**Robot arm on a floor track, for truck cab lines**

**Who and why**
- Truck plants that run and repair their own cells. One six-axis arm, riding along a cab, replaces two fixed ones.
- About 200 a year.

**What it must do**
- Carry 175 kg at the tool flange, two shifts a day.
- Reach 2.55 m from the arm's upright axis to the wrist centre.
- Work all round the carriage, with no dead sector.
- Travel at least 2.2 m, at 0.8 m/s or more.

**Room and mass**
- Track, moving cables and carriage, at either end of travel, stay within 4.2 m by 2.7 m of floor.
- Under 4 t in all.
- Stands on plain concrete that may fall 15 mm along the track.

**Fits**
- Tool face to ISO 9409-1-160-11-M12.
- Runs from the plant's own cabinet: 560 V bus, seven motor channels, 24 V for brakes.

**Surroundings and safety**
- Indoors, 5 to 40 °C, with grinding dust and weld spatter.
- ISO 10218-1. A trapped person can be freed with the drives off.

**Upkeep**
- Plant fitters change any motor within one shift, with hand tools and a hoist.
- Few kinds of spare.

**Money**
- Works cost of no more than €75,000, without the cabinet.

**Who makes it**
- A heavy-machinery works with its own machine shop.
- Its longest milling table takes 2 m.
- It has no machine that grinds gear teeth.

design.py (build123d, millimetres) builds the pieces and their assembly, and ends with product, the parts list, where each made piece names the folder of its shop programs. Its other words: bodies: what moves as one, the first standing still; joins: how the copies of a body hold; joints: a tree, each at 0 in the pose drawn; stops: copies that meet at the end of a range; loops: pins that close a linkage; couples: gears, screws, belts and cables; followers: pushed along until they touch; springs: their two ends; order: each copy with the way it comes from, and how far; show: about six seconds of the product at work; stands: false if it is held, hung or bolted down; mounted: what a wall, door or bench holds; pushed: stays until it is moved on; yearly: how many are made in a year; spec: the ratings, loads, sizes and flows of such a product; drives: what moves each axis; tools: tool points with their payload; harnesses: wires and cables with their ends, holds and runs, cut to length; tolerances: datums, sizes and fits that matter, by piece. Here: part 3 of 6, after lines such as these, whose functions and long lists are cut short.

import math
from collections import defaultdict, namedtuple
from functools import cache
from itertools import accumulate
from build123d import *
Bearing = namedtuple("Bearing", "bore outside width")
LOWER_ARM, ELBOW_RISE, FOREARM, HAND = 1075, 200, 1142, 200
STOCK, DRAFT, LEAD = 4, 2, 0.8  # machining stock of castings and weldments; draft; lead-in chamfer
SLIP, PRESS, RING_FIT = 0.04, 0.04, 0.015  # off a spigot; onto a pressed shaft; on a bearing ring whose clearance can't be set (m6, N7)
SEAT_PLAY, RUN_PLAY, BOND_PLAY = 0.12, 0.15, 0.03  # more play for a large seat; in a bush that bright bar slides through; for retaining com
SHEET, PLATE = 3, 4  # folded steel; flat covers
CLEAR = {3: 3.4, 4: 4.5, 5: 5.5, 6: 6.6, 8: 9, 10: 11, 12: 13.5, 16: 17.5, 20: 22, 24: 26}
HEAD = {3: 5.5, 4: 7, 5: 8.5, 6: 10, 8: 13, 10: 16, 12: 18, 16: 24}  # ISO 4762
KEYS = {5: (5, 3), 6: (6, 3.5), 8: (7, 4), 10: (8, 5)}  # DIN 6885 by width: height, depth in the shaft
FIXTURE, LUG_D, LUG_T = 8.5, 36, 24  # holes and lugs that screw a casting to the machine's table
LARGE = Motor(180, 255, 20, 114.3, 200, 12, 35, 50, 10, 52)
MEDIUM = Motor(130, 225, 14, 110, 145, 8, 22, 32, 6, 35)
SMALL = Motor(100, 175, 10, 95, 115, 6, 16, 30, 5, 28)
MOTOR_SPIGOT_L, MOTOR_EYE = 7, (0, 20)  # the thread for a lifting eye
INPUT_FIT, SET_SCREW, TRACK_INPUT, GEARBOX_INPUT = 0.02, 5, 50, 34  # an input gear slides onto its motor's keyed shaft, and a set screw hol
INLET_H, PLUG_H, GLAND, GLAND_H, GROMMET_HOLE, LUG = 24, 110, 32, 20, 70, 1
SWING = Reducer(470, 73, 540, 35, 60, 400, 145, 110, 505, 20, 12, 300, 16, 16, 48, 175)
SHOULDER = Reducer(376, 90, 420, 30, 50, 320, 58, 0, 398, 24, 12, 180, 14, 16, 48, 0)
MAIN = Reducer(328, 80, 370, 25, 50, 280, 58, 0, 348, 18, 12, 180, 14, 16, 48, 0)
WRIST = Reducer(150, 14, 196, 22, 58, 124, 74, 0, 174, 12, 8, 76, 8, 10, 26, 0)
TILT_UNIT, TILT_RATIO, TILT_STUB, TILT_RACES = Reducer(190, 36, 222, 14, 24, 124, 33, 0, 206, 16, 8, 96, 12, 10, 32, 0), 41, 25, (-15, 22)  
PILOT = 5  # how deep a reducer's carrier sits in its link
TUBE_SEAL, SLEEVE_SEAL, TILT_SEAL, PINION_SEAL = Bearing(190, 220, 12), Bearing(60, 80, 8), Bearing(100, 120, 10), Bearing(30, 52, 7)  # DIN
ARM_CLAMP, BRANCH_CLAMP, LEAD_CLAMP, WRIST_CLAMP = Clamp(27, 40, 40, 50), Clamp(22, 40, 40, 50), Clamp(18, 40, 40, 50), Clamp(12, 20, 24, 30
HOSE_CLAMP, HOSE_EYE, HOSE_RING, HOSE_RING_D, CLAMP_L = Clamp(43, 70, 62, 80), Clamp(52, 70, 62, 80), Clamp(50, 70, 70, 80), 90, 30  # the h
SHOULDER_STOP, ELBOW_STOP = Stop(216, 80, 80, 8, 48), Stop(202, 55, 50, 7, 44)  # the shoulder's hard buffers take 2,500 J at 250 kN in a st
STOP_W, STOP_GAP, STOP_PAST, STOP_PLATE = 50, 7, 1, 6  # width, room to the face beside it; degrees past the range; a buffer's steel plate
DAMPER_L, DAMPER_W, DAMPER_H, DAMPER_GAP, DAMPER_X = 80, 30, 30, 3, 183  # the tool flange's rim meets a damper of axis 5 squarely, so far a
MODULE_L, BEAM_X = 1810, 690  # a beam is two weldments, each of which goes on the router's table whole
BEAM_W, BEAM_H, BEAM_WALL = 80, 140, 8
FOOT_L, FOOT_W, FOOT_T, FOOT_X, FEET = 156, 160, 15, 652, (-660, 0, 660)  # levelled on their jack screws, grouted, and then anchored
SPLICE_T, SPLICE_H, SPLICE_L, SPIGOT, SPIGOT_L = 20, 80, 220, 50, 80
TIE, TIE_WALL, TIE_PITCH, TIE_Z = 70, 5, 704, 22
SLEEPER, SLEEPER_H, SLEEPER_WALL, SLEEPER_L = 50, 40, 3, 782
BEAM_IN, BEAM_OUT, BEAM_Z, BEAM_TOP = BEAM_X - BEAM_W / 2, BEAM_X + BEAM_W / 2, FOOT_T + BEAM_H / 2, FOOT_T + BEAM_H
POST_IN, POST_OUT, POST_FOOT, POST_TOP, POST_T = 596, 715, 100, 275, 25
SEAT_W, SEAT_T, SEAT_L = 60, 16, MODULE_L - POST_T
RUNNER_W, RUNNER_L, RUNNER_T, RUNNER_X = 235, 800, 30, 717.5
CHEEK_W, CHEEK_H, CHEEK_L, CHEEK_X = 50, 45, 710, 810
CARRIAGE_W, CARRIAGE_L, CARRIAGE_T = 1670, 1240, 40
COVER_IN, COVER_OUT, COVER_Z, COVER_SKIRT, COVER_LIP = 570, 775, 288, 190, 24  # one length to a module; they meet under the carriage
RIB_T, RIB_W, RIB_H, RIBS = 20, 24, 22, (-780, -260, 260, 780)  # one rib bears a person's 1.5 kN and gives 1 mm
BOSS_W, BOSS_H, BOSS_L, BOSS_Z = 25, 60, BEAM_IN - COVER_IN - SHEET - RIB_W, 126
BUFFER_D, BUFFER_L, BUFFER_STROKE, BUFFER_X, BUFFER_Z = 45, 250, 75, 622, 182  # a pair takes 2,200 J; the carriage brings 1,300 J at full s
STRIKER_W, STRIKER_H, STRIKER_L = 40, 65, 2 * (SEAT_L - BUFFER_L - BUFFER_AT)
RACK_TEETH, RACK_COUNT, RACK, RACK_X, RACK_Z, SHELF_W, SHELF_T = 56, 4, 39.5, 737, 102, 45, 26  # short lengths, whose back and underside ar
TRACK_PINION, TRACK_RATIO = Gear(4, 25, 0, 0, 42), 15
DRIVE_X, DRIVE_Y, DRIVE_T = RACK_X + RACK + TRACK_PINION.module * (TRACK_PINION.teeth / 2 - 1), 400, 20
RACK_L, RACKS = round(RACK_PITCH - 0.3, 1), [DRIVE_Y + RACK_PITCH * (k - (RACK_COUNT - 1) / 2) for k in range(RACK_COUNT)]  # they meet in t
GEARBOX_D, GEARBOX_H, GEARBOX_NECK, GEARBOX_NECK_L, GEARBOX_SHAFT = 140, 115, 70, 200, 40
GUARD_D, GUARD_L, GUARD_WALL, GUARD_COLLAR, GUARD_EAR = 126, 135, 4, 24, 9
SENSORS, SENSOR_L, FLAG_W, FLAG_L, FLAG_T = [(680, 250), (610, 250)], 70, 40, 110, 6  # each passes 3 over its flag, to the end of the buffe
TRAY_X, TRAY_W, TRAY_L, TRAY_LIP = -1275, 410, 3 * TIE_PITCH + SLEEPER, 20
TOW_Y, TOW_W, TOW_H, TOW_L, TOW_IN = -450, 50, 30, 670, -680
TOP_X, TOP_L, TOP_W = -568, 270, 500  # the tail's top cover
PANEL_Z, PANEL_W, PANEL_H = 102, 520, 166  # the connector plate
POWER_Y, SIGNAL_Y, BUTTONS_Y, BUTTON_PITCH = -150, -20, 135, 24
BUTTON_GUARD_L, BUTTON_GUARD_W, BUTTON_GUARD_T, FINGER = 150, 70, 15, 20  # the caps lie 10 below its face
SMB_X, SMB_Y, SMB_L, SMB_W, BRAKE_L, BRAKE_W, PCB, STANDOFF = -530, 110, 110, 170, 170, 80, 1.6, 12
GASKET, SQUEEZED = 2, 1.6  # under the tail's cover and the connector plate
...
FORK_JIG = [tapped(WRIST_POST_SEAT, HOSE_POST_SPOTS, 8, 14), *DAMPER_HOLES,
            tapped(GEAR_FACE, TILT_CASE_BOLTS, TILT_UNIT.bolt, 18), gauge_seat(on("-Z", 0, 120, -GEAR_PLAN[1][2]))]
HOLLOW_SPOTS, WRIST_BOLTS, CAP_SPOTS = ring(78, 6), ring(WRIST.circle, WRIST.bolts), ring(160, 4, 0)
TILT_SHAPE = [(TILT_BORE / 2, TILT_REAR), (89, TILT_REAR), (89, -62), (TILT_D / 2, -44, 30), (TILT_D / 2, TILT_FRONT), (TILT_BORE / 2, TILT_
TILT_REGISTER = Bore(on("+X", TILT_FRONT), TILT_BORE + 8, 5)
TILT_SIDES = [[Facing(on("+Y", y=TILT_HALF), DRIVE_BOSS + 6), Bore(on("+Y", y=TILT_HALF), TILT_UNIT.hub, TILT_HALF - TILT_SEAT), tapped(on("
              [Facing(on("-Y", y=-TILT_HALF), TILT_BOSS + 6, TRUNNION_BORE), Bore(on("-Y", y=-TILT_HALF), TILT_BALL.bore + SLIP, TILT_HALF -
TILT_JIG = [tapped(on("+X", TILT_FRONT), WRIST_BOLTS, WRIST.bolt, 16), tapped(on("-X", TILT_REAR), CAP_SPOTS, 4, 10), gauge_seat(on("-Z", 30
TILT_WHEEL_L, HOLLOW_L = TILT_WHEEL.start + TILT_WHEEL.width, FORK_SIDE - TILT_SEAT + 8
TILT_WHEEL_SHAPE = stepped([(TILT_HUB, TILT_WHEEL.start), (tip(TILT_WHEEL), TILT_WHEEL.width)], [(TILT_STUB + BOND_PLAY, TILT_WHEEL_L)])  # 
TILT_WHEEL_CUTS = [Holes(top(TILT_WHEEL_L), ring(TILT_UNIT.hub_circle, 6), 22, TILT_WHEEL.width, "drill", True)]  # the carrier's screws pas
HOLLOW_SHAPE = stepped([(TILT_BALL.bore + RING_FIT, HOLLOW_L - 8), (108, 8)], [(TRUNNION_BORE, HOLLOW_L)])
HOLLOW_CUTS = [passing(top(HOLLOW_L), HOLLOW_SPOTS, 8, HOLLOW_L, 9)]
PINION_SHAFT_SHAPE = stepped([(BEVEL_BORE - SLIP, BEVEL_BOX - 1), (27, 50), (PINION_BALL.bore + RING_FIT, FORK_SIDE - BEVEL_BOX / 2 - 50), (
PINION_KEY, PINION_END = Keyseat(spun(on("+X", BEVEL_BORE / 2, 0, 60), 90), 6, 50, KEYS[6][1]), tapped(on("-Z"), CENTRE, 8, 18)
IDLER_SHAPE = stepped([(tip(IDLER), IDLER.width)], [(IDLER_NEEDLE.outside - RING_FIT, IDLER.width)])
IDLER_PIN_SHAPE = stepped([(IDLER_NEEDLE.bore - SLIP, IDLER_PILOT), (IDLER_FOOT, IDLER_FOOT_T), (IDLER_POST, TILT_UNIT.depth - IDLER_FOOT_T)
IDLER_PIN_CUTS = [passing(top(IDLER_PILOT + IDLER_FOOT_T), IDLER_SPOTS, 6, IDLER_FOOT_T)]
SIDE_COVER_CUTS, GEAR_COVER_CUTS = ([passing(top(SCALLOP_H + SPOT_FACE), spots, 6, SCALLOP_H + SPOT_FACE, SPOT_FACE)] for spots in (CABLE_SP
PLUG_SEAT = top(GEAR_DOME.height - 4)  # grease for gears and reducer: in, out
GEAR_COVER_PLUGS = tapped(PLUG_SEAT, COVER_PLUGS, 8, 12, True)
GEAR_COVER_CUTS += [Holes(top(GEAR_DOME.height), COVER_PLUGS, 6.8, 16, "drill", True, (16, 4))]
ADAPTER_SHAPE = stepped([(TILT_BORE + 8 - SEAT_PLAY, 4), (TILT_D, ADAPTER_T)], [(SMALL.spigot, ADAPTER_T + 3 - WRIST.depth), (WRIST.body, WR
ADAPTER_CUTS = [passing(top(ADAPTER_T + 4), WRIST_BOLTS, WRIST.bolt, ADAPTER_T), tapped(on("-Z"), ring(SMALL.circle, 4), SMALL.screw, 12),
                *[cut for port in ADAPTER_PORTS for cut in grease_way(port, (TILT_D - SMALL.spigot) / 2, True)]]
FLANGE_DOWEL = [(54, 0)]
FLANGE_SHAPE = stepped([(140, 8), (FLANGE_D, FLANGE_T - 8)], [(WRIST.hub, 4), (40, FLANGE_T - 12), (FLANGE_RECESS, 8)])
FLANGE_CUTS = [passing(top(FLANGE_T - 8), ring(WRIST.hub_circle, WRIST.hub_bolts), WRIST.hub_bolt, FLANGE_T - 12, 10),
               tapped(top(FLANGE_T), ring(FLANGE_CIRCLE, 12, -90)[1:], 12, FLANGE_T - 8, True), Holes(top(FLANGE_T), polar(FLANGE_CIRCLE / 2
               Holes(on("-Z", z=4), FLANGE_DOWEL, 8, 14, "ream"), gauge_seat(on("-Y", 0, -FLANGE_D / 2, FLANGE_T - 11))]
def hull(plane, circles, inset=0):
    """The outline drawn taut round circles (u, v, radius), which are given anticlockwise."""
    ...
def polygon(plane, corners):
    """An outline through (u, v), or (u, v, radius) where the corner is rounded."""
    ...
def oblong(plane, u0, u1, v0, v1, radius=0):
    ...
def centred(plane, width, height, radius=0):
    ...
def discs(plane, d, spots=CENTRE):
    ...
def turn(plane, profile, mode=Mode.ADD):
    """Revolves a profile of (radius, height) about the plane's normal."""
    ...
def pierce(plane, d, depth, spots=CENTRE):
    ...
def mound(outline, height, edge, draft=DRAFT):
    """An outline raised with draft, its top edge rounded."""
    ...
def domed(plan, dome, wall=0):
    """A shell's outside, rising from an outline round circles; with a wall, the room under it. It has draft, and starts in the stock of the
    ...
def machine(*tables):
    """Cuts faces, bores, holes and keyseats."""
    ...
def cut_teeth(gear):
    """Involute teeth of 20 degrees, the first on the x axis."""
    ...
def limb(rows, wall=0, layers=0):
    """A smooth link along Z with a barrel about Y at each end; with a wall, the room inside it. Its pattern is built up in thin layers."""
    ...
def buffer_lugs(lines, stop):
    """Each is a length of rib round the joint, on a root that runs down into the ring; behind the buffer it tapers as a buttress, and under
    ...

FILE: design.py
def port_cone():
    """Inside the arm, it joins the shoulder port's rim to the wall, which swings out above the port."""
    with BuildPart() as cone:
        turn(PORTS[0].offset(-PORT_CONE_DEPTH), [(PORT_CONE_R, 0), (PORT_CONE_R + PORT_CONE_H, PORT_CONE_H), (PORT_CONE_R, PORT_CONE_H)])
        add(limb(ARM_ROWS, ARM_WALL / 2), mode=Mode.INTERSECT)
    return cone.part


@cache
def lower_arm_bosses():
    with BuildPart() as bosses:
        for hub, port, lug, stop, reducer in zip(HUBS, PORTS, STOP_LUGS, (SHOULDER_STOP, ELBOW_STOP), (SHOULDER, MAIN)):
            extrude(discs(hub.offset(STOCK), reducer.hub + 2 * HUB_RIM), -HUB_T - PILOT - 2 * STOCK)
            pierce(hub.offset(STOCK), 120, 16)
            pierce(back(hub.offset(-HUB_T - PILOT - STOCK)), 120, 12)
            extrude(discs(port.offset(STOCK), PORT_RIM), -38)
            slope, outer = math.tan(math.radians(stop.half)), stop.radius + stop.depth
            plan = lambda below, wider: polygon(lug.offset(-below), [(u, side * (u * slope + wider), 6) for u, side in ((stop.radius, 1), (stop.radius, -1), (outer, -1), (outer, 1))])
            loft([plan(0, 0), plan(STOP_W, 0), plan(STOP_W + 20, 18)], ruled=True)
            extrude(oblong(lug.offset(-69), reducer.hub / 2, outer + 12, -outer * slope - 20, outer * slope + 20, 20), -14)  # the wall is thicker under the lug
        add(port_cone())
        extrude(discs(CRANK_SEAT.offset(STOCK), 76), CRANK_Y + 34)
        extrude(centred(ARM_HATCH.offset(STOCK), HATCH_L, HATCH_W, 36), -28)
        extrude(centred(ARM_CLAMPS[0], 44, 64, 8), -42)
        extrude(centred(ARM_CLAMPS[1], 36, 60, 8), -58)
    return bosses.part


@cache
def lower_arm_openings():
    with BuildPart() as openings:
        for port in PORTS:
            extrude(discs(port.offset(-40), PORT_D), 80)
            extrude(discs(port.offset(STOCK), PORT_RIM + 4), 40)
        extrude(centred(ARM_HATCH.offset(-40), HATCH_L - 84, HATCH_W - 34, 14), 80)
        extrude(centred(on("-Y", 0, ARM_CLAMP_Y + 40, ARM_CLAMP_Z + 115), 60, 160, 28), 150)  # the harness goes in here
    return openings.part


def make_lower_arm():
    with BuildPart() as arm:
        add(limb(ARM_ROWS))
        add(limb(ARM_ROWS, ARM_WALL), mode=Mode.SUBTRACT)
        add(lower_arm_bosses())
        add(lower_arm_openings(), mode=Mode.SUBTRACT)
        machine(ARM_FIXTURE, ARM_LEFT, ARM_RIGHT, ARM_JIG)
    return arm.part


@cache
def housing_form():
    with BuildPart() as housing:
        turn(on("+Y"), [(0, ELBOW_Y - STOCK), (ELBOW_R - 5, ELBOW_Y - STOCK), (ELBOW_R, 0), (ELBOW_R - 3, MOTOR_3_Y - 14, 36), (150, MOTOR_3_Y - 8), (146, MOTOR_3_Y - 2), (0, MOTOR_3_Y - 2)])
        turn(BARREL, [(0, CASE_FLOOR), (BARREL_D / 2 + 8, CASE_FLOOR), (BARREL_D / 2, -20, 300), (BARREL_D / 2, BARREL_FRONT - 20, 30), (BARREL_D / 2 - 8, BARREL_FRONT + STOCK), (0, BARREL_FRONT + STOCK)])
        add(mound(hull(TRAIN.offset(CASE_JOINT), CASE_PLAN), CASE_FRONT - CASE_JOINT, 8))
        extrude(hull(TRAIN.offset(CASE_JOINT), CASE_PLAN), CASE_REAR - STOCK - CASE_JOINT, taper=1)
        (y, z), = polar(LOBE, TRAIN_AT)
        extrude(oblong(on("+Y", 0, y + LOBE_R - 8, z + ELBOW_RISE), CASE_REAR - 3, CASE_FRONT - 8, -18, 18, 6), 8, taper=10)  # a flat on which it stands to be milled
        extrude(centred(MOTOR_3_SEAT.offset(STOCK - 20), LARGE.square + 1, LARGE.square + 1, 24), 20, taper=DRAFT)
        extrude(centred(MOTOR_4_SEAT.offset(STOCK), MEDIUM.square, MEDIUM.square, 18), -40)
        add(buffer_lugs(ELBOW_BUFFERS, ELBOW_STOP))
        extrude(hull(GAUGE_EAR, [(0, 0, 15), (-40, 0, 24)]), -LUG_T)
        extrude(discs(on("-Y"), 44, LUGS), 16, both=True, taper=5)
        extrude(discs(TRAIN.offset(CASE_FRONT - 10), LUG_D, CASE_LUGS), -LUG_T)
        for seat in HOUSING_CLAMPS:
            extrude(centred(seat.offset(-22), 42, 66, 8), 22, taper=DRAFT)
        extrude(centred(RING_POST_SEAT, HOSE_FOOT_L + 4, 24, 8), -20)
        extrude(centred(GUIDE_SEAT.offset(-14), HOSE_FOOT_L + 6, 26, 8), 14, taper=DRAFT)
        for seat in (HOSE_SEAT, HOSE_START_SEAT):
            extrude(centred(seat, 38, 84, 8), -16)
        extrude(centred(spun(REEL_SEAT, 0, 0, 9), REEL_PITCH + 20, REEL_W + 22, 8), -16)
    return housing.part


@cache
def housing_room():
    main, inside = MAIN.body / 2, BARREL_D / 2 - BARREL_WALL
    with BuildPart() as room:
        with BuildPart() as barrel:
            turn(BARREL, [(0, CASE_FLOOR - 5), (69, CASE_FLOOR - 5), (69, CASE_FLOOR + 40), (88, CASE_FLOOR + 40, 6), (98, CASE_FLOOR + 22, 8), (inside, CASE_FLOOR + 22, 12), (inside, FRONT_TAPER_X - 30, 10), (100, FRONT_TAPER_X - 14),
                          (100, FRONT_TAPER_X + STOCK), (106, FRONT_TAPER_X + STOCK), (106, BARREL_FRONT + 60), (0, BARREL_FRONT + 60)])
            pierce(ELBOW_SEAT, MAIN.body + 26, MAIN.depth + 18)
        with BuildPart() as drum:
            turn(back(ELBOW_SEAT), [(0, 60), (main + 14, 60), (main + 14, 236, 24), (40, 238), (40, 330), (0, 330)])
            extrude(discs(BARREL, BARREL_D - 4), 300, both=True, mode=Mode.SUBTRACT)
            extrude(hull(TRAIN.offset(CASE_FLOOR + 14), CASE_PLAN, 6), -100, mode=Mode.SUBTRACT)
            turn(back(ELBOW_SEAT), [(0, -50), (main - STOCK, -50), (main - STOCK, 31), (main + 2, 35), (main + 2, MAIN.depth + 5, 3), (0, MAIN.depth + 5)])
        for plan in ([(0, 0, 142), (20, 0, 123)], [(COUNTER_U, 0, 90), (LOBE, 0, LOBE_R - 25)]):  # the gear room, walled off from the reducer
            with BuildPart() as gears:
                add(mound(hull(TRAIN.offset(CASE_REAR - 20), plan, -2), CASE_FLOOR - CASE_REAR + 20, 4, 1))
                pierce(ELBOW_SEAT, MAIN.body + 18, MAIN.depth + 12)
        extrude(discs(MOTOR_4_SEAT.offset(30), GEARHEAD_NOSE + 14), -90)
    return room.part

def make_arm_housing():
    with BuildPart() as housing:
        add(housing_form())
        add(housing_room(), mode=Mode.SUBTRACT)
        machine(HOUSING_FIXTURE, HOUSING_RIGHT, HOUSING_LEFT, HOUSING_FRONT, HOUSING_REAR, HOUSING_JIG)
    return housing.part


def tube_journals():
    return [(r, z + TUBE_END) for r, z in stepped(TUBE_JOURNALS + [(TUBE_D, 10)]) if 0 < r < TUBE_D / 2 - 2]


def tube_flange():
    rim, spigot, end = TUBE_FLANGE / 2, (TUBE_SPIGOT - SLIP - SEAT_PLAY) / 2, TUBE_FRONT + PILOT
    return [(rim, TUBE_FRONT - TUBE_FLANGE_T), (rim, TUBE_FRONT - LEAD), (rim - LEAD, TUBE_FRONT), (spigot, TUBE_FRONT), (spigot, end - LEAD), (spigot - LEAD, end), (TUBE_BORE / 2, end)]


def tube_pad():
    extrude(centred(TUBE_HATCH.offset(-28), HATCH_L + 2, HATCH_W + 2, 37), 28, taper=DRAFT)


def tube_web(mode=Mode.ADD):
    extrude(centred(TUBE_CLAMP, 24, 56, 8), TUBE_CLAMP.origin.X - 101, mode=mode)


def tube_opening(mode=Mode.ADD):
    extrude(centred(TUBE_HATCH.offset(-36), 150, 64, 30), 60, taper=DRAFT, mode=mode)


def make_arm_tube():
    with BuildPart() as tube:
        tube_pad()
        pierce(top(TUBE_FRONT), TUBE_NECK - 4, TUBE_FRONT)
        turn(Plane.XY, [*tube_journals(), *TUBE_SKIN, *tube_flange(), *TUBE_ROOM, (TUBE_ROOM[-1][0], TUBE_END)])
        tube_opening(Mode.SUBTRACT)
        tube_web()
        machine(TUBE_CUTS)
    return tube.part


def fork_section(x, gears, cables, corner):
    half = TUBE_FLANGE / 2 - corner
    return hull(on("+X", x), [(half, gears - corner, corner), (-half, cables - corner, corner), (-half, corner - cables, corner), (half, corner - gears, corner)])


@cache
def fork_form():
    with BuildPart() as fork:
        loft([fork_section(*row) for row in FORK_ROWS])
        for face, plan in ((GEAR_FACE, GEAR_PLAN), (CABLE_FACE, CABLE_PLAN)):
            add(mound(hull(back(face.offset(STOCK)), plan), FORK_SIDE + STOCK - FORK_GAP, PRONG_EDGE, 0))
        extrude(centred(WRIST_POST_SEAT.offset(-20), HOSE_FOOT_L + 8, 23, 8), 20, taper=DRAFT)
    return fork.part


def damper_bay():
    """A slanting seat in the throat's edge, from which its walls rise the way that the pattern is drawn."""
    low, high = ((DAMPER_SEAT * Pos(0, v)).position for v in (DAMPER_W, -DAMPER_W / 2 - DAMPER_GAP))
    with BuildPart() as bay:
        extrude(polygon(on("-Y"), [(low.X, low.Z), (low.X, TUBE_FLANGE / 2), (high.X, TUBE_FLANGE / 2), (high.X, high.Z, 2 * DAMPER_GAP)]), DAMPER_L / 2 + 2 * DAMPER_GAP, both=True)
        fillet(bay.faces().filter_by(Axis.Y).edges(), DAMPER_GAP)
    return bay.part


@cache
def fork_room():
    with BuildPart() as room:
        extrude(oblong(Plane.XY, FORK_THROAT, 2 * HAND, -FORK_GAP, FORK_GAP, THROAT_R), TUBE_FLANGE / 2 + 20, both=True)
        add([Rot(roll, 0, 0) * damper_bay() for roll in (0, 180)])
        extrude(discs(on("+Y"), TILT_UNIT.body - 2 * STOCK), FORK_SIDE + 20)
        extrude(discs(on("-Y"), 110), FORK_SIDE + 20)
        extrude(discs(on("+Y", PINION_X), PINION_CORE), FORK_SIDE + 20)
        add(mound(centred(on("+X", FORK_REAR - 40), 172, 140, 62), FORK_THROAT - FORK_REAR + 25, 4, 0))
        extrude(centred(on("-Y", -278, -60), 76, 40, 18), FORK_SIDE - 40)  # the way of motor 6's cables
        for face in (GEAR_FACE, CABLE_FACE):
            extrude(discs(face.offset(-FORK_SUNK), 17, FORK_HOLDS), 20, taper=-4)
    return room.part


def make_wrist_fork():
    with BuildPart() as fork:
        add(fork_form())
        add(fork_room(), mode=Mode.SUBTRACT)
        machine(FORK_FIXTURE, FORK_CABLES, FORK_GEARS, FORK_BACK, FORK_JIG)
    return fork.part


@cache
def cover_casting(gears):
    """The shell over one prong: its outside, and the room under it."""
    plan, dome, scallops = (GEAR_PLAN, GEAR_DOME, GEAR_SCALLOPS) if gears else (CABLE_PLAN, CABLE_DOME, CABLE_SCALLOPS)
    notches = lambda z, r: [hull(spun(on("+Z", u, v, z), angle), [(0, 0, r), (30, 0, r + 8)]) for u, v, angle in scallops]
    with BuildPart() as form:
        add(domed(plan, dome))
        for notch in notches(SCALLOP_H + SPOT_FACE, SCALLOP):
            extrude(notch, dome.height, taper=-DRAFT, mode=Mode.SUBTRACT)
    with BuildPart() as room:
        add(domed(plan, dome, DOME_WALL))
        for notch in notches(-STOCK - 2, SCALLOP + DOME_WALL - 1):
            extrude(notch, dome.height + STOCK, taper=-DRAFT, mode=Mode.SUBTRACT)
        if gears:
            extrude(discs(PLUG_SEAT.offset(-12), 17, COVER_PLUGS), 14, taper=-10, mode=Mode.SUBTRACT)
    return form.part, room.part


def make_side_cover():
    form, room = cover_casting(False)
    with BuildPart() as cover:
        add(form)
        add(room, mode=Mode.SUBTRACT)
        machine([whole_face(on("-Z"), CABLE_PLAN)], SIDE_COVER_CUTS)
    return cover.part


def make_gear_cover():
    form, room = cover_casting(True)
    with BuildPart() as cover:
        add(form)
        add(room, mode=Mode.SUBTRACT)
        machine([whole_face(on("-Z"), GEAR_PLAN)], GEAR_COVER_CUTS, [GEAR_COVER_PLUGS])
    return cover.part


def tilt_bosses():
    for way, d in (("+Y", DRIVE_BOSS), ("-Y", TILT_BOSS)):
        extrude(discs(on(way), d), TILT_HALF + STOCK)


def make_tilt_housing():
    with BuildPart() as housing:
        tilt_bosses()
        pierce(on("+X", TILT_FRONT), TILT_BORE + 10, TILT_FRONT - TILT_REAR)
        turn(on("+X"), TILT_SHAPE)
        pierce(on("-Y", y=-TILT_HALF - STOCK), TRUNNION_BORE, TILT_HALF)
        machine([TILT_REGISTER], *TILT_SIDES, TILT_JIG)
    return housing.part


def make_balancer_can():
    with BuildPart() as can:
        extrude(discs(on("+Y"), CAN_BOSS), CAN_HALF, both=True)
        pierce(top(100), CAN_BORE + 10, 200)
        turn(Plane.XY, CAN_SHAPE)
        machine([CAN_REGISTER], CAN_CUTS)
    return can.part


# ---- Track and carriage

def box_tube(plane, width, height, wall, length):
    extrude(oblong(plane, -width / 2, width / 2, 0, height, 2 * wall), length / 2, both=True)
    extrude(oblong(plane, wall - width / 2, width / 2 - wall, wall, height - wall, wall), length / 2, both=True, mode=Mode.SUBTRACT)


def channel(left, right, left_leg, right_leg, length):
    """Folded sheet along Y: its web's outside on z = 0, its legs up."""
    t, r = SHEET, SHEET
    corners = [(left, left_leg), (left, 0, r + t), (right, 0, r + t), (right, right_leg), (right - t, right_leg), (right - t, t, r), (left + t, t, r), (left + t, left_leg)]
    extrude(polygon(on("-Y"), corners), length / 2, both=True)


@cache
def make_beam():
    with BuildPart() as beam:
        box_tube(on("-Y", z=-BEAM_H / 2), BEAM_W, BEAM_H, BEAM_WALL, MODULE_L)
        machine(BEAM_CUTS)
    return beam.part


@cache
def make_splice_bar():
    with BuildPart() as bar:
        extrude(centred(Plane.XY, SPLICE_L, SPLICE_H), SPLICE_T)
        machine(SPLICE_CUTS)
    return bar.part


@cache
def make_tie_spigot():
    with BuildPart() as spigot:
        extrude(centred(on("-X", z=-SPIGOT / 2), SPIGOT, SPIGOT), SPIGOT_L)
        machine(SPIGOT_CUTS)
    return spigot.part


@cache
def make_cross_tie():
    with BuildPart() as tie:
        box_tube(on("+X"), TIE, TIE, TIE_WALL, 2 * BEAM_IN)
        machine(TIE_CUTS)
    return tie.part


@cache
def make_sleeper():
    with BuildPart() as sleeper:
        box_tube(on("+X"), SLEEPER, SLEEPER_H, SLEEPER_WALL, SLEEPER_L)
        machine(SLEEPER_CUTS)
    return sleeper.part


def foot_outline():
    with BuildSketch() as outline:
        RectangleRounded(FOOT_L, FOOT_W, 12)
        with Locations(*ANCHOR_SPOTS):
            Circle(CLEAR[20] / 2, mode=Mode.SUBTRACT)
    return outline.sketch


@cache
def make_foot_plate():
    with BuildPart() as foot:
        extrude(foot_outline(), FOOT_T)
        machine(FOOT_CUTS)
    return foot.part


@cache
def make_rail_seat():
    with BuildPart() as seat:
        extrude(centred(Plane.XY, SEAT_W, SEAT_L), SEAT_T + STOCK)
        machine(SEAT_CUTS)
    return seat.part


@cache
def make_rack_shelf():
    with BuildPart() as shelf:
        extrude(centred(on("+Z", BEAM_OUT + SHELF_W / 2 - RACK_X), SHELF_W, MODULE_L), SHELF_T + STOCK)
        machine(SHELF_CUTS)
    return shelf.part


@cache
def make_rack():
    module = TRACK_PINION.module
    half = lambda below: module * ((math.pi / 2 + TRACK_PINION.play) / 2 - below * math.tan(math.radians(20)))
    with BuildPart() as rack:
        with BuildSketch():
            Rectangle(RACK, RACK_L, align=(Align.MIN, Align.CENTER))
            with Locations((RACK - module, 0)), GridLocations(1, math.pi * module, 1, RACK_TEETH + 1):
                Polygon((-1.25 * module, -half(1.25)), (1.5 * module, -half(-1.5)), (1.5 * module, half(-1.5)), (-1.25 * module, half(1.25)), align=None, mode=Mode.SUBTRACT)
        extrude(amount=RACK)
        machine(RACK_CUTS)
    return rack.part


def post_outline():
    """It sits astride the beam's inner corner, and is welded along the top and down the side."""
    return polygon(Plane.XY, [(POST_IN, POST_FOOT, 20), (BEAM_IN, POST_FOOT), (BEAM_IN, BEAM_TOP, 12), (POST_OUT, BEAM_TOP), (POST_OUT, POST_TOP, 6), (BEAM_IN, POST_TOP, 6), (POST_IN, BUFFER_Z + 30, 20)])


@cache
def make_buffer_post():
    with BuildPart() as post:
        extrude(post_outline(), POST_T)
        machine(POST_CUTS)
    return post.part


@cache
def make_striker():
    with BuildPart() as striker:
        extrude(centred(Plane.XY, STRIKER_W, STRIKER_L), -STRIKER_H)
        machine(STRIKER_CUTS)
    return striker.part


def rib_outline():
    reach, foot = COVER_OUT - COVER_IN - 4 * SHEET, BOSS_Z - BOSS_H / 2 + SHEET - COVER_Z
    return polygon(Plane.XY, [(0, foot), (RIB_W, foot), (RIB_W, -RIB_H, 4), (reach, -RIB_H, 4), (reach, 0, 4), (0, 0, 4)])


@cache
def make_cover_rib():
    with BuildPart() as rib:
        extrude(rib_outline(), RIB_T)
        machine(RIB_CUTS)
    return rib.part


@cache
def make_cover_boss():
    with BuildPart() as boss:
        extrude(centred(Plane.XY, BOSS_W, BOSS_H), BOSS_L)
        machine(BOSS_CUTS)
    return boss.part


@cache
def make_track_cover():
    with BuildPart() as cover:
        channel(0, COVER_OUT - COVER_IN, COVER_SKIRT, COVER_LIP, MODULE_L - 1)
        pierce(on("-X", z=COVER_Z - BOSS_Z), CLEAR[8], SHEET, COVER_SPOTS)
    return cover.part


@cache
def make_limit_flag():
    with BuildPart() as flag:
        extrude(centred(Plane.XY, FLAG_W, FLAG_L, 4), FLAG_T)
    return flag.part


def make_tray():
    with BuildPart() as tray:
        channel(-TRAY_W / 2, TRAY_W / 2, TRAY_LIP, TRAY_LIP, TRAY_L)
        pierce(top(SHEET), CLEAR[6], SHEET, TRAY_SPOTS + TRAY_CHAIN_SPOTS)
    return tray.part


def runner_outline():
    edge, notch, end, cheek = RUNNER_W / 2, RUNNER_W / 2 - CHEEK_W - 10, RUNNER_L / 2, CHEEK_L / 2  # the notch passes the gearbox's neck
    half = [(edge, cheek), (notch, cheek, 8), (notch, end, 8), (-edge, end, 8)]
    return polygon(Plane.XY, half + [(u, -v, *radius) for u, v, *radius in half[::-1]])


@cache
def make_runner():
    with BuildPart() as runner:
        extrude(runner_outline(), RUNNER_T)
        machine([RUNNER_FIXTURE], RUNNER_UNDER, RUNNER_OVER, RUNNER_JIG)
    return runner.part


@cache
def make_cheek():
    with BuildPart() as cheek:
        extrude(centred(Plane.XY, CHEEK_W, CHEEK_L), CHEEK_H)
        machine(CHEEK_CUTS)
    return cheek.part


def carriage_outline():
    with BuildSketch() as outline:
        RectangleRounded(CARRIAGE_W, CARRIAGE_L, 12)
        with Locations((CARRIAGE_W / 2, DRIVE_Y)):  # room for the gearbox's neck
            SlotCenterToCenter(CARRIAGE_W - 2 * DRIVE_X, GEARBOX_NECK + 10, mode=Mode.SUBTRACT)
    return outline.sketch


def make_carriage_plate():
    with BuildPart() as plate:
        extrude(carriage_outline(), -CARRIAGE_T)
        machine(CARRIAGE_HOLES, CARRIAGE_UNDER, CARRIAGE_OVER, CARRIAGE_JIG)
    return plate.part


def drive_plate_outline():
    with BuildSketch() as outline:
        with Locations((-55, 0)):
            RectangleRounded(300, 200, 16)
        with Locations(*DRIVE_BOLTS):  # slots set the pinion's backlash
            SlotCenterToCenter(6, 15, mode=Mode.SUBTRACT)
    return outline.sketch


def make_drive_plate():
    with BuildPart() as plate:
        extrude(drive_plate_outline(), DRIVE_T)
        machine(DRIVE_PLATE_CUTS)
    return plate.part


def make_tow_arm():
    with BuildPart() as arm:
        extrude(centred(Plane.XY, TOW_L, TOW_W), TOW_H)
        machine(TOW_CUTS)
    return arm.part


def keyway(width, reach, length):
    extrude(oblong(Plane.XY, 0, reach, -width / 2, width / 2), length, mode=Mode.SUBTRACT)


def make_track_pinion():
    with BuildPart() as pinion:
        turn(Plane.XY, TRACK_PINION_SHAPE)
        cut_teeth(TRACK_PINION)
        keyway(*TRACK_KEYWAY, TRACK_PINION.width)
    return pinion.part


def make_pinion_guard():
    """A skirt with a window for the rack, and a slit collar for the gearbox's neck."""
    neck, rim = GEARBOX_NECK / 2, GUARD_D / 2
    with BuildPart() as guard:
        turn(Plane.XY, [(28, -6), (rim - GUARD_WALL, -6, 2), (rim - GUARD_WALL, -GUARD_L), (rim, -GUARD_L), (rim, 0, 4), (neck + 6, 0, 2), (neck + 6, GUARD_COLLAR), (neck, GUARD_COLLAR), (neck, 0), (28, 0)])
        extrude(oblong(top(-1), neck + 2, rim - 5, -GUARD_EAR, GUARD_EAR, 1), GUARD_COLLAR + 1)
        extrude(oblong(top(-GUARD_L), 0, rim + 1, -1, 1), GUARD_L + GUARD_COLLAR, mode=Mode.SUBTRACT)
        extrude(oblong(top(-6), -rim, -41, -rim, rim), -76, mode=Mode.SUBTRACT)
        extrude(oblong(top(1), -rim, -56, -rim, rim), -8, mode=Mode.SUBTRACT)
        pierce(GUARD_SCREW, CLEAR[4], 2 * GUARD_EAR)
        extrude(discs(GUARD_PORT, 22), -13)
        pierce(GUARD_PORT, 7, 16)  # the lubricator cuts its own thread
    return guard.part


def make_end_washer():
    with BuildPart() as washer:
        turn(Plane.XY, END_WASHER_SHAPE)
    return washer.part


# ---- Covers, boards and stops

def make_tail_cover():
    with BuildPart() as cover:
        extrude(centred(Plane.XY, TOP_L, TOP_W, 20), PLATE)
        pierce(top(PLATE), CLEAR[6], PLATE, TOP_SPOTS)
    return cover.part


def make_tail_gasket(outside=(TOP_L, TOP_W, 20), window=TOP_WINDOW, spots=TOP_SPOTS):
    with BuildPart() as gasket:
        extrude(centred(Plane.XY, *outside), GASKET)
        extrude(centred(Plane.XY, *window), GASKET, mode=Mode.SUBTRACT)
        pierce(top(GASKET), CLEAR[6], GASKET, spots)
    return gasket.part


def make_panel_gasket():
    return make_tail_gasket((PANEL_W, PANEL_H, 10), PANEL_WINDOW, PANEL_SPOTS)


def panel_outline():
    with BuildSketch() as outline:
        RectangleRounded(PANEL_W, PANEL_H, 10)
        with Locations((POWER_Y, 0)):  # cut-out for a size 24B housing
            RectangleRounded(112, 35, 3, mode=Mode.SUBTRACT)
        with Locations((SIGNAL_Y, 0)):
            Circle(12, mode=Mode.SUBTRACT)
        with Locations((BUTTONS_Y, 0)), Locations(*BUTTONS, *ENABLE):
            Circle(5, mode=Mode.SUBTRACT)
        with Locations(*PANEL_SPOTS):
            Circle(CLEAR[6] / 2, mode=Mode.SUBTRACT)
    return outline.sketch


def make_button_guard():
    with BuildPart() as guard:
        extrude(centred(Plane.XY, BUTTON_GUARD_L, BUTTON_GUARD_W), BUTTON_GUARD_T)
        machine(BUTTON_GUARD_CUTS)
    return guard.part


def make_connector_plate():
    with BuildPart() as plate:
        extrude(panel_outline(), PLATE)
        machine(PANEL_CUTS)
    return plate.part

def make_measurement_board():
    with BuildPart() as board:
        extrude(centred(Plane.XY, SMB_L, SMB_W), PCB)
        pierce(top(PCB), 3.2, PCB, SMB_SPOTS)
    return board.part


def make_brake_board():
    with BuildPart() as board:
        extrude(centred(Plane.XY, BRAKE_L, BRAKE_W), PCB)
        pierce(top(PCB), 3.2, PCB, BRAKE_SPOTS)
    return board.part


def make_centre_tube():
    with BuildPart() as tube:
        turn(Plane.XY, CENTRE_TUBE_SHAPE)
    return tube.part


def make_stop_socket():
    with BuildPart() as socket:
        extrude(centred(Plane.XY, SOCKET_W, SOCKET_L), SOCKET_H)
        machine(SOCKET_SLOT, SOCKET_CUTS)
    return socket.part


def make_stop_pin():
    with BuildPart() as pin:
        extrude(discs(top(-PIN_TAIL), PIN_D), PIN_TAIL + PIN_TOP)
        machine(STOP_PIN_CUTS)
    return pin.part


@cache
def make_hatch_cover():
    with BuildPart() as cover:
        extrude(centred(Plane.XY, HATCH_L, HATCH_W, 36), PLATE)
        pierce(top(PLATE), CLEAR[6], PLATE, HATCH_SPOTS)
    return cover.part


def make_hub_cover():
    with BuildPart() as cover:
        extrude(discs(Plane.XY, PORT_RIM), PLATE)
        pierce(top(PLATE), CLEAR[6], PLATE, PORT_SPOTS)
    return cover.part


@cache
def make_elbow_cover():
    """One of two halves, which close round the harness."""
    with BuildPart() as cover:
        add(make_hub_cover())
        pierce(top(PLATE), GROMMET_HOLE, PLATE)
        split(bisect_by=on("+Y", y=0.25))
    return cover.part


def make_gear_lid():
    with BuildPart() as lid:
        add(mound(hull(Plane.XY, CASE_PLAN), LID_T, LID_EDGE, 0))
        pierce(top(LID_T), SLEEVE_SEAL.bore + 4, LID_T)
        machine(LID_INSIDE, LID_OUTSIDE, LID_SETTING)
    return lid.part


def make_cable_hood():
    with BuildPart() as hood:
        add(mound(hull(Plane.XY, HOOD_PLAN), HOOD_H, 24))
        extrude(discs(Plane.XY, 28, HOOD_SPOTS), 6)
        add(mound(hull(Plane.XY, HOOD_PLAN, HOOD_WALL), HOOD_H - HOOD_WALL, 24 - HOOD_WALL), mode=Mode.SUBTRACT)
        pierce(top(6), CLEAR[6], 6, HOOD_SPOTS)
    return hood.part


def make_motor_cap():
    with BuildPart() as cap:
        extrude(discs(Plane.XY, 2 * TILT_SHAPE[1][0]), HOOD_WALL, taper=DRAFT)
        add(mound(discs(Plane.XY, TILT_BORE + 2 * HOOD_WALL), TILT_CAP_H, 22, 1))
        add(mound(discs(Plane.XY, TILT_BORE), TILT_CAP_H - HOOD_WALL, 22 - HOOD_WALL, 1), mode=Mode.SUBTRACT)
        for z, radius in ((HOOD_WALL, HOOD_WALL / 2), (0, 1.5 * HOOD_WALL)):  # where the wall meets the brim
            fillet(cap.edges().filter_by_position(Axis.Z, z - 0.1, z + 0.1).filter_by(GeomType.CIRCLE).sort_by(SortBy.RADIUS)[0], radius)
        pierce(top(HOOD_WALL), CLEAR[4], HOOD_WALL, CAP_SPOTS)
    return cap.part


def hose_post_outline(stalk, holder):
    (out, height), foot, stem, head = stalk, HOSE_FOOT_L / 2, HOSE_POST_W / 2, holder.pitch / 2 + 10
    return polygon(Plane.XY, [(-foot, 0), (foot, 0), (foot, HOSE_FOOT + 16, 40), (out + stem, height - head - 5, 40), (out + stem, height + head, 4), (out - stem, height + head, 4),
                              (out - stem, height - head, 40), (foot - 2 * stem, HOSE_FOOT + 21, 40), (foot - 2 * stem, HOSE_FOOT, 6), (-foot, HOSE_FOOT)])


def hose_seat(stalk):
    return on("-Z", *stalk)


def hose_post_cuts(stalk, holder):
    return [POST_FOOT_HOLES, clamp_holes(hose_seat(stalk), holder, HOSE_POST_T, True)]


def make_ring_post(stalk=RING_STALK, holder=HOSE_RING):
    with BuildPart() as post:
        extrude(hose_post_outline(stalk, holder), HOSE_POST_T)
        machine(hose_post_cuts(stalk, holder))
    return post.part


def make_wrist_post():
    return make_ring_post(WRIST_STALK, HOSE_CLAMP)


def guide_outline():
    foot, inner, head = HOSE_FOOT_L / 2, HOSE_FOOT_L / 2 - HOSE_POST_W, ARM_CLAMP.pitch / 2 + 10
    end, near, far = GUIDE_CLAMP_SEAT.origin.X - CLAMP_L / 2, GUIDE_REACH - HOSE_POST_W / 2, GUIDE_REACH + HOSE_POST_W / 2
    return polygon(Plane.XY, [(-foot, 0), (foot, 0), (foot, far, 80), (end + 70, far, 20), (end + CLAMP_L, GUIDE_REACH + head, 10), (end, GUIDE_REACH + head, 4), (end, GUIDE_REACH - head, 4),
                              (end + CLAMP_L, GUIDE_REACH - head, 10), (end + 70, near, 20), (inner, near, 80 - HOSE_POST_W), (inner, HOSE_FOOT, 6), (-foot, HOSE_FOOT)])


def make_harness_guide():
    with BuildPart() as guide:
        extrude(guide_outline(), HOSE_POST_T)
        machine(GUIDE_CUTS)
    return guide.part


# ---- Balancer

def make_balancer_cap():
    with BuildPart() as cap:
        turn(Plane.XY, CAP_SHAPE)
        machine(CAP_CUTS)
    return cap.part


def make_balancer_piston():
    with BuildPart() as piston:
        turn(Plane.XY, PISTON_SHAPE)
        machine(PISTON_CUTS)
    return piston.part


def make_pull_rod():
    with BuildPart() as rod:
        extrude(discs(Plane.XY, ROD_D), ROD_L)
        machine(ROD_CUTS)
    return rod.part


def make_guide_tube():
    with BuildPart() as guide:
        extrude(discs(Plane.XY, GUIDE_D), GUIDE_L)
        pierce(top(GUIDE_L), GUIDE_D - 2 * GUIDE_WALL, GUIDE_L)
    return guide.part


def make_spring_seat():
    with BuildPart() as seat:
        turn(Plane.XY, SPRING_SEAT_SHAPE)
    return seat.part


def make_spring_guide():
    with BuildPart() as guide:
        turn(Plane.XY, MANDREL_SHAPE)
        pierce(on("-Z"), MANDREL_BORE, SPRING_STEP + MANDREL_L)
    return guide.part


def make_outer_spring(spring=OUTER_SPRING):
    with BuildPart() as coil:
        extrude(discs(Plane.XY, spring.outside), fitted(spring))
        pierce(on("-Z"), spring.outside - 2 * spring.wire, fitted(spring))
    return coil.part


def make_middle_spring():
    return make_outer_spring(MIDDLE_SPRING)


def make_inner_spring():
    return make_outer_spring(INNER_SPRING)


def eye_outline():
    with BuildSketch() as outline:
        Circle(EYE_R)
        Rectangle(EYE_L, 56, align=(Align.MAX, Align.CENTER))
        fillet(outline.vertices().filter_by_position(Axis.X, -EYE_R, 0), 24)
    return outline.sketch


def make_rod_eye():
    with BuildPart() as eye:
        extrude(eye_outline(), EYE_T)
        machine(EYE_CUTS)
    return eye.part


@cache
def make_trunnion_pin():
    with BuildPart() as pin:
        turn(Plane.XY, TRUNNION_PIN_SHAPE)
        machine(TRUNNION_PIN_CUTS)
    return pin.part


def make_eye_spacer():
    with BuildPart() as spacer:
        turn(Plane.XY, EYE_SPACER_SHAPE)
    return spacer.part


def make_crank_pin():
    with BuildPart() as pin:
        turn(Plane.XY, CRANK_PIN_SHAPE)
        machine(CRANK_PIN_CUTS)
    return pin.part


# ---- Gear trains of axes 4 and 5, and the hand

def make_tube_wheel():
    with BuildPart() as wheel:
        turn(Plane.XY, TUBE_WHEEL_SHAPE)
        machine(TUBE_WHEEL_CUTS)
        cut_teeth(TUBE_WHEEL)
    return wheel.part


def make_bearing_spacer():
    with BuildPart() as spacer:
        turn(Plane.XY, SPACER_SHAPE)
    return spacer.part


def make_cable_sleeve():
    with BuildPart() as sleeve:
        turn(Plane.XY, SLEEVE_SHAPE)
    return sleeve.part


def make_countershaft():
    with BuildPart() as shaft:
        turn(Plane.XY, COUNTERSHAFT_SHAPE)
        machine([COUNTER_KEY])
        cut_teeth(COUNTER_PINION)
    return shaft.part


def make_counter_wheel():
    with BuildPart() as wheel:
        turn(Plane.XY, COUNTER_WHEEL_SHAPE)
        keyway(*COUNTER_KEYWAY, COUNTER_WHEEL.width)
        cut_teeth(COUNTER_WHEEL)
    return wheel.part


def make_motor_pinion():
    with BuildPart() as pinion:
        turn(Plane.XY, MOTOR_PINION_SHAPE)
        keyway(*STUB_KEYWAY, MOTOR_PINION.width)
        cut_teeth(MOTOR_PINION)
    return pinion.part


def make_eccentric_axle():
    """Its head turns in the housing and its tail in the lid; the needles' race between them lies off their axis."""
    with BuildPart() as axle:
        turn(Plane.XY, stepped([(AXLE_HEAD - RING_FIT, AXLE_HEAD_L), (AXLE_D - RING_FIT, AXLE_L - AXLE_HEAD_L)]))
        turn(on("+Z", 0, AXLE_THROW), stepped([(AXLE_RACE_D, AXLE_HEAD_L + AXLE_RACE)], edge=0.4))
        machine(AXLE_CUTS)
    return axle.part


def setting_outline():
    with BuildSketch() as outline:
        Circle(AXLE_D / 2 + 0.15)
        Rectangle(AXLE_FLATS + 0.2, SETTING_D, mode=Mode.INTERSECT)
    with BuildSketch() as plate:
        Circle(SETTING_D / 2)
        add(outline.sketch, mode=Mode.SUBTRACT)
        for middle in (90, 270):
            with BuildLine(mode=Mode.PRIVATE):
                way = CenterArc((0, 0), SETTING_CIRCLE / 2, middle - AXLE_SWING, 2 * AXLE_SWING)
            SlotArc(way, CLEAR[6], mode=Mode.SUBTRACT)
    return plate.sketch


def make_setting_plate():
    with BuildPart() as plate:
        extrude(setting_outline(), PLATE)
    return plate.part


def make_tilt_pinion():
    with BuildPart() as shaft:
        turn(Plane.XY, PINION_SHAFT_SHAPE)
        machine([PINION_KEY, PINION_END])
        cut_teeth(TILT_PINION)
    return shaft.part


def shim_outline():
    with BuildSketch() as outline:
        Circle(BEVEL_FLANGE / 2 - 0.5)
        Circle(SHIM_BORE / 2, mode=Mode.SUBTRACT)
        Rectangle(BEVEL_FLANGE, 60, align=(Align.MAX, Align.CENTER), mode=Mode.SUBTRACT)  # the way of motor 6's cables
        with Locations(*BEVEL_SPOTS):
            Circle(CLEAR[6] / 2, mode=Mode.SUBTRACT)
    return outline.sketch


def make_bevel_shim():
    with BuildPart() as shim:
        extrude(shim_outline(), SHIM)
    return shim.part


def make_idler():
    with BuildPart() as idler:
        turn(Plane.XY, IDLER_SHAPE)
        cut_teeth(IDLER)
    return idler.part


def make_idler_pin():
    with BuildPart() as pin:
        turn(Plane.XY, IDLER_PIN_SHAPE)
        machine(IDLER_PIN_CUTS)
    return pin.part


def make_tilt_wheel():
    with BuildPart() as wheel:
        turn(Plane.XY, TILT_WHEEL_SHAPE)
        machine(TILT_WHEEL_CUTS)
        keyway(*STUB_KEYWAY, TILT_WHEEL_L)
        cut_teeth(TILT_WHEEL)
    return wheel.part


def make_hollow_trunnion():
    with BuildPart() as trunnion:
        turn(Plane.XY, HOLLOW_SHAPE)
        machine(HOLLOW_CUTS)
    return trunnion.part


def make_motor_adapter():
    with BuildPart() as adapter:
        turn(Plane.XY, ADAPTER_SHAPE)
        machine(ADAPTER_CUTS)
    return adapter.part


def make_tool_flange():
    with BuildPart() as flange:
        turn(Plane.XY, FLANGE_SHAPE)
        machine(FLANGE_CUTS)
    return flange.part


# ---- Bought: servomotors stand on their flange, with the shaft toward -z

def sleeve(bore, outside, start, end, mode=Mode.ADD):
    turn(Plane.XY, [(bore / 2, start), (outside / 2, start), (outside / 2, end), (bore / 2, end)], mode)


@cache
def make_ring(bore, outside, start, end):
    with BuildPart() as part:
        sleeve(bore, outside, start, end)
    return part.part


def motor_rings(motor):
    """Bore, outside, start and end of what lies in a motor's housing."""
    room, wall, shaft = 0.8 * motor.square, round(0.58 * motor.length), motor.shaft
    return {"stator": (motor.square / 2 + 1.5, room, 24, wall - 4), "bearing": (shaft + SLIP, 2 * shaft + 2, 0, 14),
            "brake": (shaft + 1, room - 12, wall + 14, motor.length - 36), "resolver": (shaft + 1, shaft + 28, motor.length - 36, motor.length - 16)}


def motor_seal(motor):
    """DIN 3760 form A, in the spigot: it keeps the gears' oil from winding and brake."""
    return Bearing(motor.shaft, motor.seal, MOTOR_SPIGOT_L)


def motor_sockets(motor):
    """The mouths of the power socket and the resolver socket; on the small motor, the outlets of its leads."""
    if motor is LARGE:
        return [on("+Y", motor.square / 2 + 16, -24, motor.length - z) for z in (24, 66)]
    if motor is MEDIUM:
        return [on("+Z", x, 44, motor.length + 14) for x in (17, -17)]
    return [spun(on("+X", motor.square / 2 + 8, y, TILT_FRONT - 4), 90) for y in (8, -8)]


@cache
def make_motor_housing(motor):
    side, rings, cap = motor.square, motor_rings(motor), motor.length - 46
    wall, groove = rings["stator"][3] + 4, motor.circle / 2 - HEAD[motor.screw] / 2 - 2
    with BuildPart() as housing:
        extrude(centred(Plane.XY, side - 6, side - 6, 8), cap)
        for angle in range(0, 360, 90):  # flutes
            for v in (-side / 8, side / 8):
                extrude(centred(spun(top(motor.flange + 8), angle, side / 2 - 3, v), 5, side / 12), cap - motor.flange - 16, mode=Mode.SUBTRACT)
        add(mound(centred(top(cap), side - 2, side - 2, 10), motor.length - cap, 6, 0))
        pierce(top(motor.length), side / 2, motor.length, ring(2 * groove + side / 2, 4))
        extrude(centred(Plane.XY, side, side, side / 8), motor.flange)
        pierce(top(motor.flange), CLEAR[motor.screw], motor.flange, ring(motor.circle, 4))
        sleeve(0, motor.spigot - SLIP, -MOTOR_SPIGOT_L, 0)
        sleeve(motor.spigot - 3.2, side, -5, -2.2, Mode.SUBTRACT)
        for mouth, size in zip(motor_sockets(motor), {LARGE: (26, 19), MEDIUM: (21, 19), SMALL: (15, 15)}[motor]):
            if motor is LARGE:  # angled sockets
                extrude(oblong(mouth.offset(-14), -24, 15, -15, 15, 5), -28)
            extrude(centred(mouth, 20, size, 1) if motor is SMALL else discs(mouth, size), -15)
        for start, end in ((18, wall), (wall + 14, motor.length - 14)):
            sleeve(0, rings["stator"][1], start, end, Mode.SUBTRACT)
        sleeve(0, rings["bearing"][1], 0, wall + 14, Mode.SUBTRACT)
        sleeve(0, motor.seal, -MOTOR_SPIGOT_L, 0, Mode.SUBTRACT)
        pierce(top(motor.length), 6, 10, [MOTOR_EYE])
    return housing.part


@cache
def make_motor_rotor(motor):
    stator = motor_rings(motor)["stator"]
    with BuildPart() as rotor:
        sleeve(0, motor.shaft, -motor.stub, motor.length - 18)
        sleeve(0, motor.shaft + 8, 14.05, stator[3] + 3.95)
        sleeve(0, motor.square / 2, stator[2] + 10, stator[3] - 10)
        machine([motor_key(motor)])
    return rotor.part


@cache
def make_o_ring(outside, cord=2):
    """Free: its groove is four fifths of the cord deep."""
    with BuildPart() as seal:
        with BuildSketch(Plane.XZ):
            with Locations((outside / 2 - 0.3 * cord, 0)):
                Circle(cord / 2)
        revolve(axis=Axis.Z)
    return seal.part


# ---- Bought: reducers stand on their case's flange, with the output toward +z

def reducer_bearing(reducer):
    return Bearing(reducer.hub - 6, reducer.hub + (reducer.body - reducer.hub) // 2, reducer.thick // 2)


def reducer_races(reducer):
    return max(36 - reducer.depth, -44), reducer.nose - 10 - reducer_bearing(reducer).width


@cache
def make_reducer_case(reducer):
    race = reducer_bearing(reducer)
    with BuildPart() as case:
        turn(top(-reducer.depth), stepped([(reducer.body - SLIP, reducer.depth), (reducer.flange, reducer.thick), (reducer.body - 6, reducer.nose - reducer.thick)],
                                          [(reducer.bore and reducer.bore + 14, 10), (reducer.hub + 2, reducer.depth + reducer.nose - 17), (reducer.hub + 12, 7)]))
        for z in reducer_races(reducer):
            sleeve(0, race.outside, z, z + race.width, Mode.SUBTRACT)
        sleeve(reducer.body - 4.8, reducer.flange, -9, -5, Mode.SUBTRACT)
        pierce(top(reducer.thick), CLEAR[reducer.bolt], reducer.thick, ring(reducer.circle, reducer.bolts))
        pierce(top(11 - reducer.depth), reducer.pinion + 3, 11, polar(reducer.offset, -MOTOR_1_AT))
    return case.part


@cache
def make_reducer_carrier(reducer):
    race, start = reducer_bearing(reducer), 12 - reducer.depth
    with BuildPart() as carrier:
        turn(top(start), stepped([(reducer.hub - SLIP, reducer.face - start)], [(reducer.bore, reducer.face - start)]))
        for z in reducer_races(reducer):
            sleeve(race.bore - SLIP, race.outside, z - SLIP, z + race.width + SLIP, Mode.SUBTRACT)
        sleeve(max(2 * reducer.offset - reducer.pinion - 1, 0), reducer.body if reducer.offset else reducer.pinion + 1, start, start + 21, Mode.SUBTRACT)
        pierce(top(reducer.face), reducer.hub_bolt, 2 * reducer.hub_bolt, ring(reducer.hub_circle, reducer.hub_bolts))
        if reducer is SWING:
            machine([Facing(SWING_DRAIN.plane, 28), SWING_DRAIN])
            pierce(on("+Z", 0, 20 - reducer.hub / 2, SWING_DRAIN.plane.origin.Z), 12, reducer.face - start)
        if reducer is WRIST:
            pierce(top(reducer.face), 8, 15, FLANGE_DOWEL)
    return carrier.part


@cache
def make_reducer_bearing(reducer):
    race = reducer_bearing(reducer)
    return make_ring(race.bore, race.outside, 0, race.width)


@cache
def make_reducer_seal(reducer):
    return make_shaft_seal(Bearing(reducer.hub - SLIP, reducer.hub + 12, 7))


def make_input_gear(axis):
    """It stands where the motor does."""
    motor, (_, hub, reach) = MOTORS[axis][0], INPUTS[axis]
    with BuildPart() as gear:
        turn(top(-reach), stepped([(hub, reach - MOTOR_SPIGOT_L - 2)]))
        sleeve(0, motor.shaft + INPUT_FIT, -motor.stub, 0, Mode.SUBTRACT)
        height, sunk = KEYS[motor.key]
        keyway(motor.key, motor.shaft / 2 + height - sunk + 0.3, -motor.stub)
        machine([set_screw_hole(motor, hub)])
    return gear.part


def make_gearbox_case():
    with BuildPart() as case:
        turn(top(-GEARBOX_NECK_L), stepped([(GEARBOX_NECK - SLIP, GEARBOX_NECK_L), (GEARBOX_D, GEARBOX_H)]))
        extrude(discs(Plane.XY, 196), 15)
        extrude(centred(top(GEARBOX_H), LARGE.square, LARGE.square, 22), -24)
        pierce(top(GEARBOX_H), 22, 24, GEARBOX_BOLTS)
        pierce(top(15), CLEAR[12], 15, GEARBOX_BOLTS)
        pierce(top(GEARBOX_H), LARGE.screw, 24, ring(LARGE.circle, 4))
        for d, start, end in ((LARGE.spigot, GEARBOX_H - 8, GEARBOX_H), (110, 10, 50), (52.05, -GEARBOX_NECK_L, GEARBOX_H)):
            sleeve(0, d, start, end, Mode.SUBTRACT)
    return case.part


def make_gearbox_output():
    with BuildPart() as shaft:
        sleeve(0, 108, 10.05, 49.95)
        sleeve(0, 52, GEARBOX_END + TRACK_PINION.width, 20)
        sleeve(0, GEARBOX_SHAFT, GEARBOX_END, 0)
        sleeve(0, 51, 30, 50, Mode.SUBTRACT)
        extrude(oblong(top(GEARBOX_END + 3), 0, TRACK_KEYWAY[1] - 0.3, -TRACK_KEYWAY[0] / 2, TRACK_KEYWAY[0] / 2), 36)
        pierce(on("-Z", z=GEARBOX_END), 12, 28)
    return shaft.part


def stub_key(start, length):
    extrude(oblong(top(start), 0, STUB_KEYWAY[1] - 0.3, -STUB_KEYWAY[0] / 2, STUB_KEYWAY[0] / 2), length)


def make_gearhead_case():
    """It lies between the motor and its pad; its nose carries the output's bearings up to the pinion."""
    with BuildPart() as case:
        extrude(centred(Plane.XY, MEDIUM.square, MEDIUM.square, MEDIUM.square / 8), GEARHEAD_T)
        turn(top(-GEARHEAD_NOSE_L), stepped([(GEARHEAD_NOSE, GEARHEAD_NOSE_L - MOTOR_SPIGOT_L), (MEDIUM.spigot - SLIP, MOTOR_SPIGOT_L + 2)]))
        sleeve(MEDIUM.spigot - 3.2, MEDIUM.square, -5, -2.2, Mode.SUBTRACT)
        pierce(top(GEARHEAD_T), CLEAR[MEDIUM.screw], GEARHEAD_T, ring(MEDIUM.circle, 4))
        for d, start, end in ((MEDIUM.spigot, GEARHEAD_T - 8, GEARHEAD_T), (100, 2, 26), (40.05, -GEARHEAD_NOSE_L, GEARHEAD_T)):
            sleeve(0, d, start, end, Mode.SUBTRACT)
    return case.part


def make_gearhead_output():
    with BuildPart() as shaft:
        sleeve(0, 98, 2.05, 25.95)
        sleeve(0, 40, MOTOR_PINION.width - GEARHEAD_END, 10)
        sleeve(0, GEARHEAD_SHAFT, -GEARHEAD_END, 0)
        sleeve(0, 35, 4, 26, Mode.SUBTRACT)
        stub_key(1 - GEARHEAD_END, MOTOR_PINION.width - 2)
    return shaft.part


def make_tilt_case():
    """It stands on its flange's seat, with the output toward -z."""
    unit, race = TILT_UNIT, reducer_bearing(TILT_UNIT)
    with BuildPart() as case:
        turn(top(-unit.nose), stepped([(unit.body - SLIP, unit.nose), (unit.flange, unit.thick), (unit.body - 6, unit.depth - unit.thick)], [(unit.hub + 12, 7), (unit.hub + 2, unit.nose + unit.depth - 7)]))
        for z in TILT_RACES:
            sleeve(0, race.outside, z, z + race.width, Mode.SUBTRACT)
        sleeve(unit.body - 4.8, unit.flange, -9, -5, Mode.SUBTRACT)
        pierce(top(unit.thick), CLEAR[unit.bolt], unit.thick, TILT_CASE_BOLTS)
    return case.part


def make_tilt_carrier():
    unit, race = TILT_UNIT, reducer_bearing(TILT_UNIT)
    with BuildPart() as carrier:
        turn(top(-unit.face), stepped([(unit.hub - SLIP, unit.face + unit.depth)]))
        for z in TILT_RACES:
            sleeve(race.bore - SLIP, race.outside, z - SLIP, z + race.width + SLIP, Mode.SUBTRACT)
        for d, start, end in ((unit.pinion + SLIP, -24, unit.depth), (unit.pinion + 20, -12, 8), (TILT_HUB + 6, TILT_HUB_Y - FORK_SIDE - 2, unit.depth)):
            sleeve(0, d, start, end, Mode.SUBTRACT)
        machine([TILT_CARRIER_BOLTS])
    return carrier.part


def make_tilt_input():
    shoulder = TILT_HUB_Y - FORK_SIDE
    with BuildPart() as shaft:
        turn(top(-23), stepped([(TILT_UNIT.pinion, shoulder + 23), (TILT_STUB, TILT_WHEEL_L)]))
        sleeve(0, TILT_UNIT.pinion + 19, SLIP - 12, 8 - SLIP)
        stub_key(shoulder + 2, TILT_WHEEL_L - 4)
    return shaft.part


def make_bevel_case():
    """In the wrist's own directions, about its output shaft."""
    face = on("-X", BEVEL_X - BEVEL_FLANGE_T - PINION_X)
    with BuildPart() as case:
        extrude(centred(on("-X", BEVEL_BOX / 2), BEVEL_BOX, BEVEL_BOX, 16), PINION_X - BEVEL_X + BEVEL_BOX / 2)
        extrude(discs(face, BEVEL_FLANGE - SLIP), -BEVEL_FLANGE_T)
        extrude(oblong(face, -110, -64, -14, 14, 10), -BEVEL_FLANGE_T, mode=Mode.SUBTRACT)
        pierce(face, CLEAR[6], BEVEL_FLANGE_T, BEVEL_SPOTS)
        pierce(face, MEDIUM.screw, BEVEL_FLANGE_T, ring(MEDIUM.circle, 4))
        pierce(face, MEDIUM.spigot, MOTOR_SPIGOT_L + 1)
        pierce(face, 36, 60)
        extrude(discs(on("+Y"), 76), 30, both=True, mode=Mode.SUBTRACT)
        extrude(discs(on("+Y"), 45.05), BEVEL_BOX, both=True, mode=Mode.SUBTRACT)
    return case.part
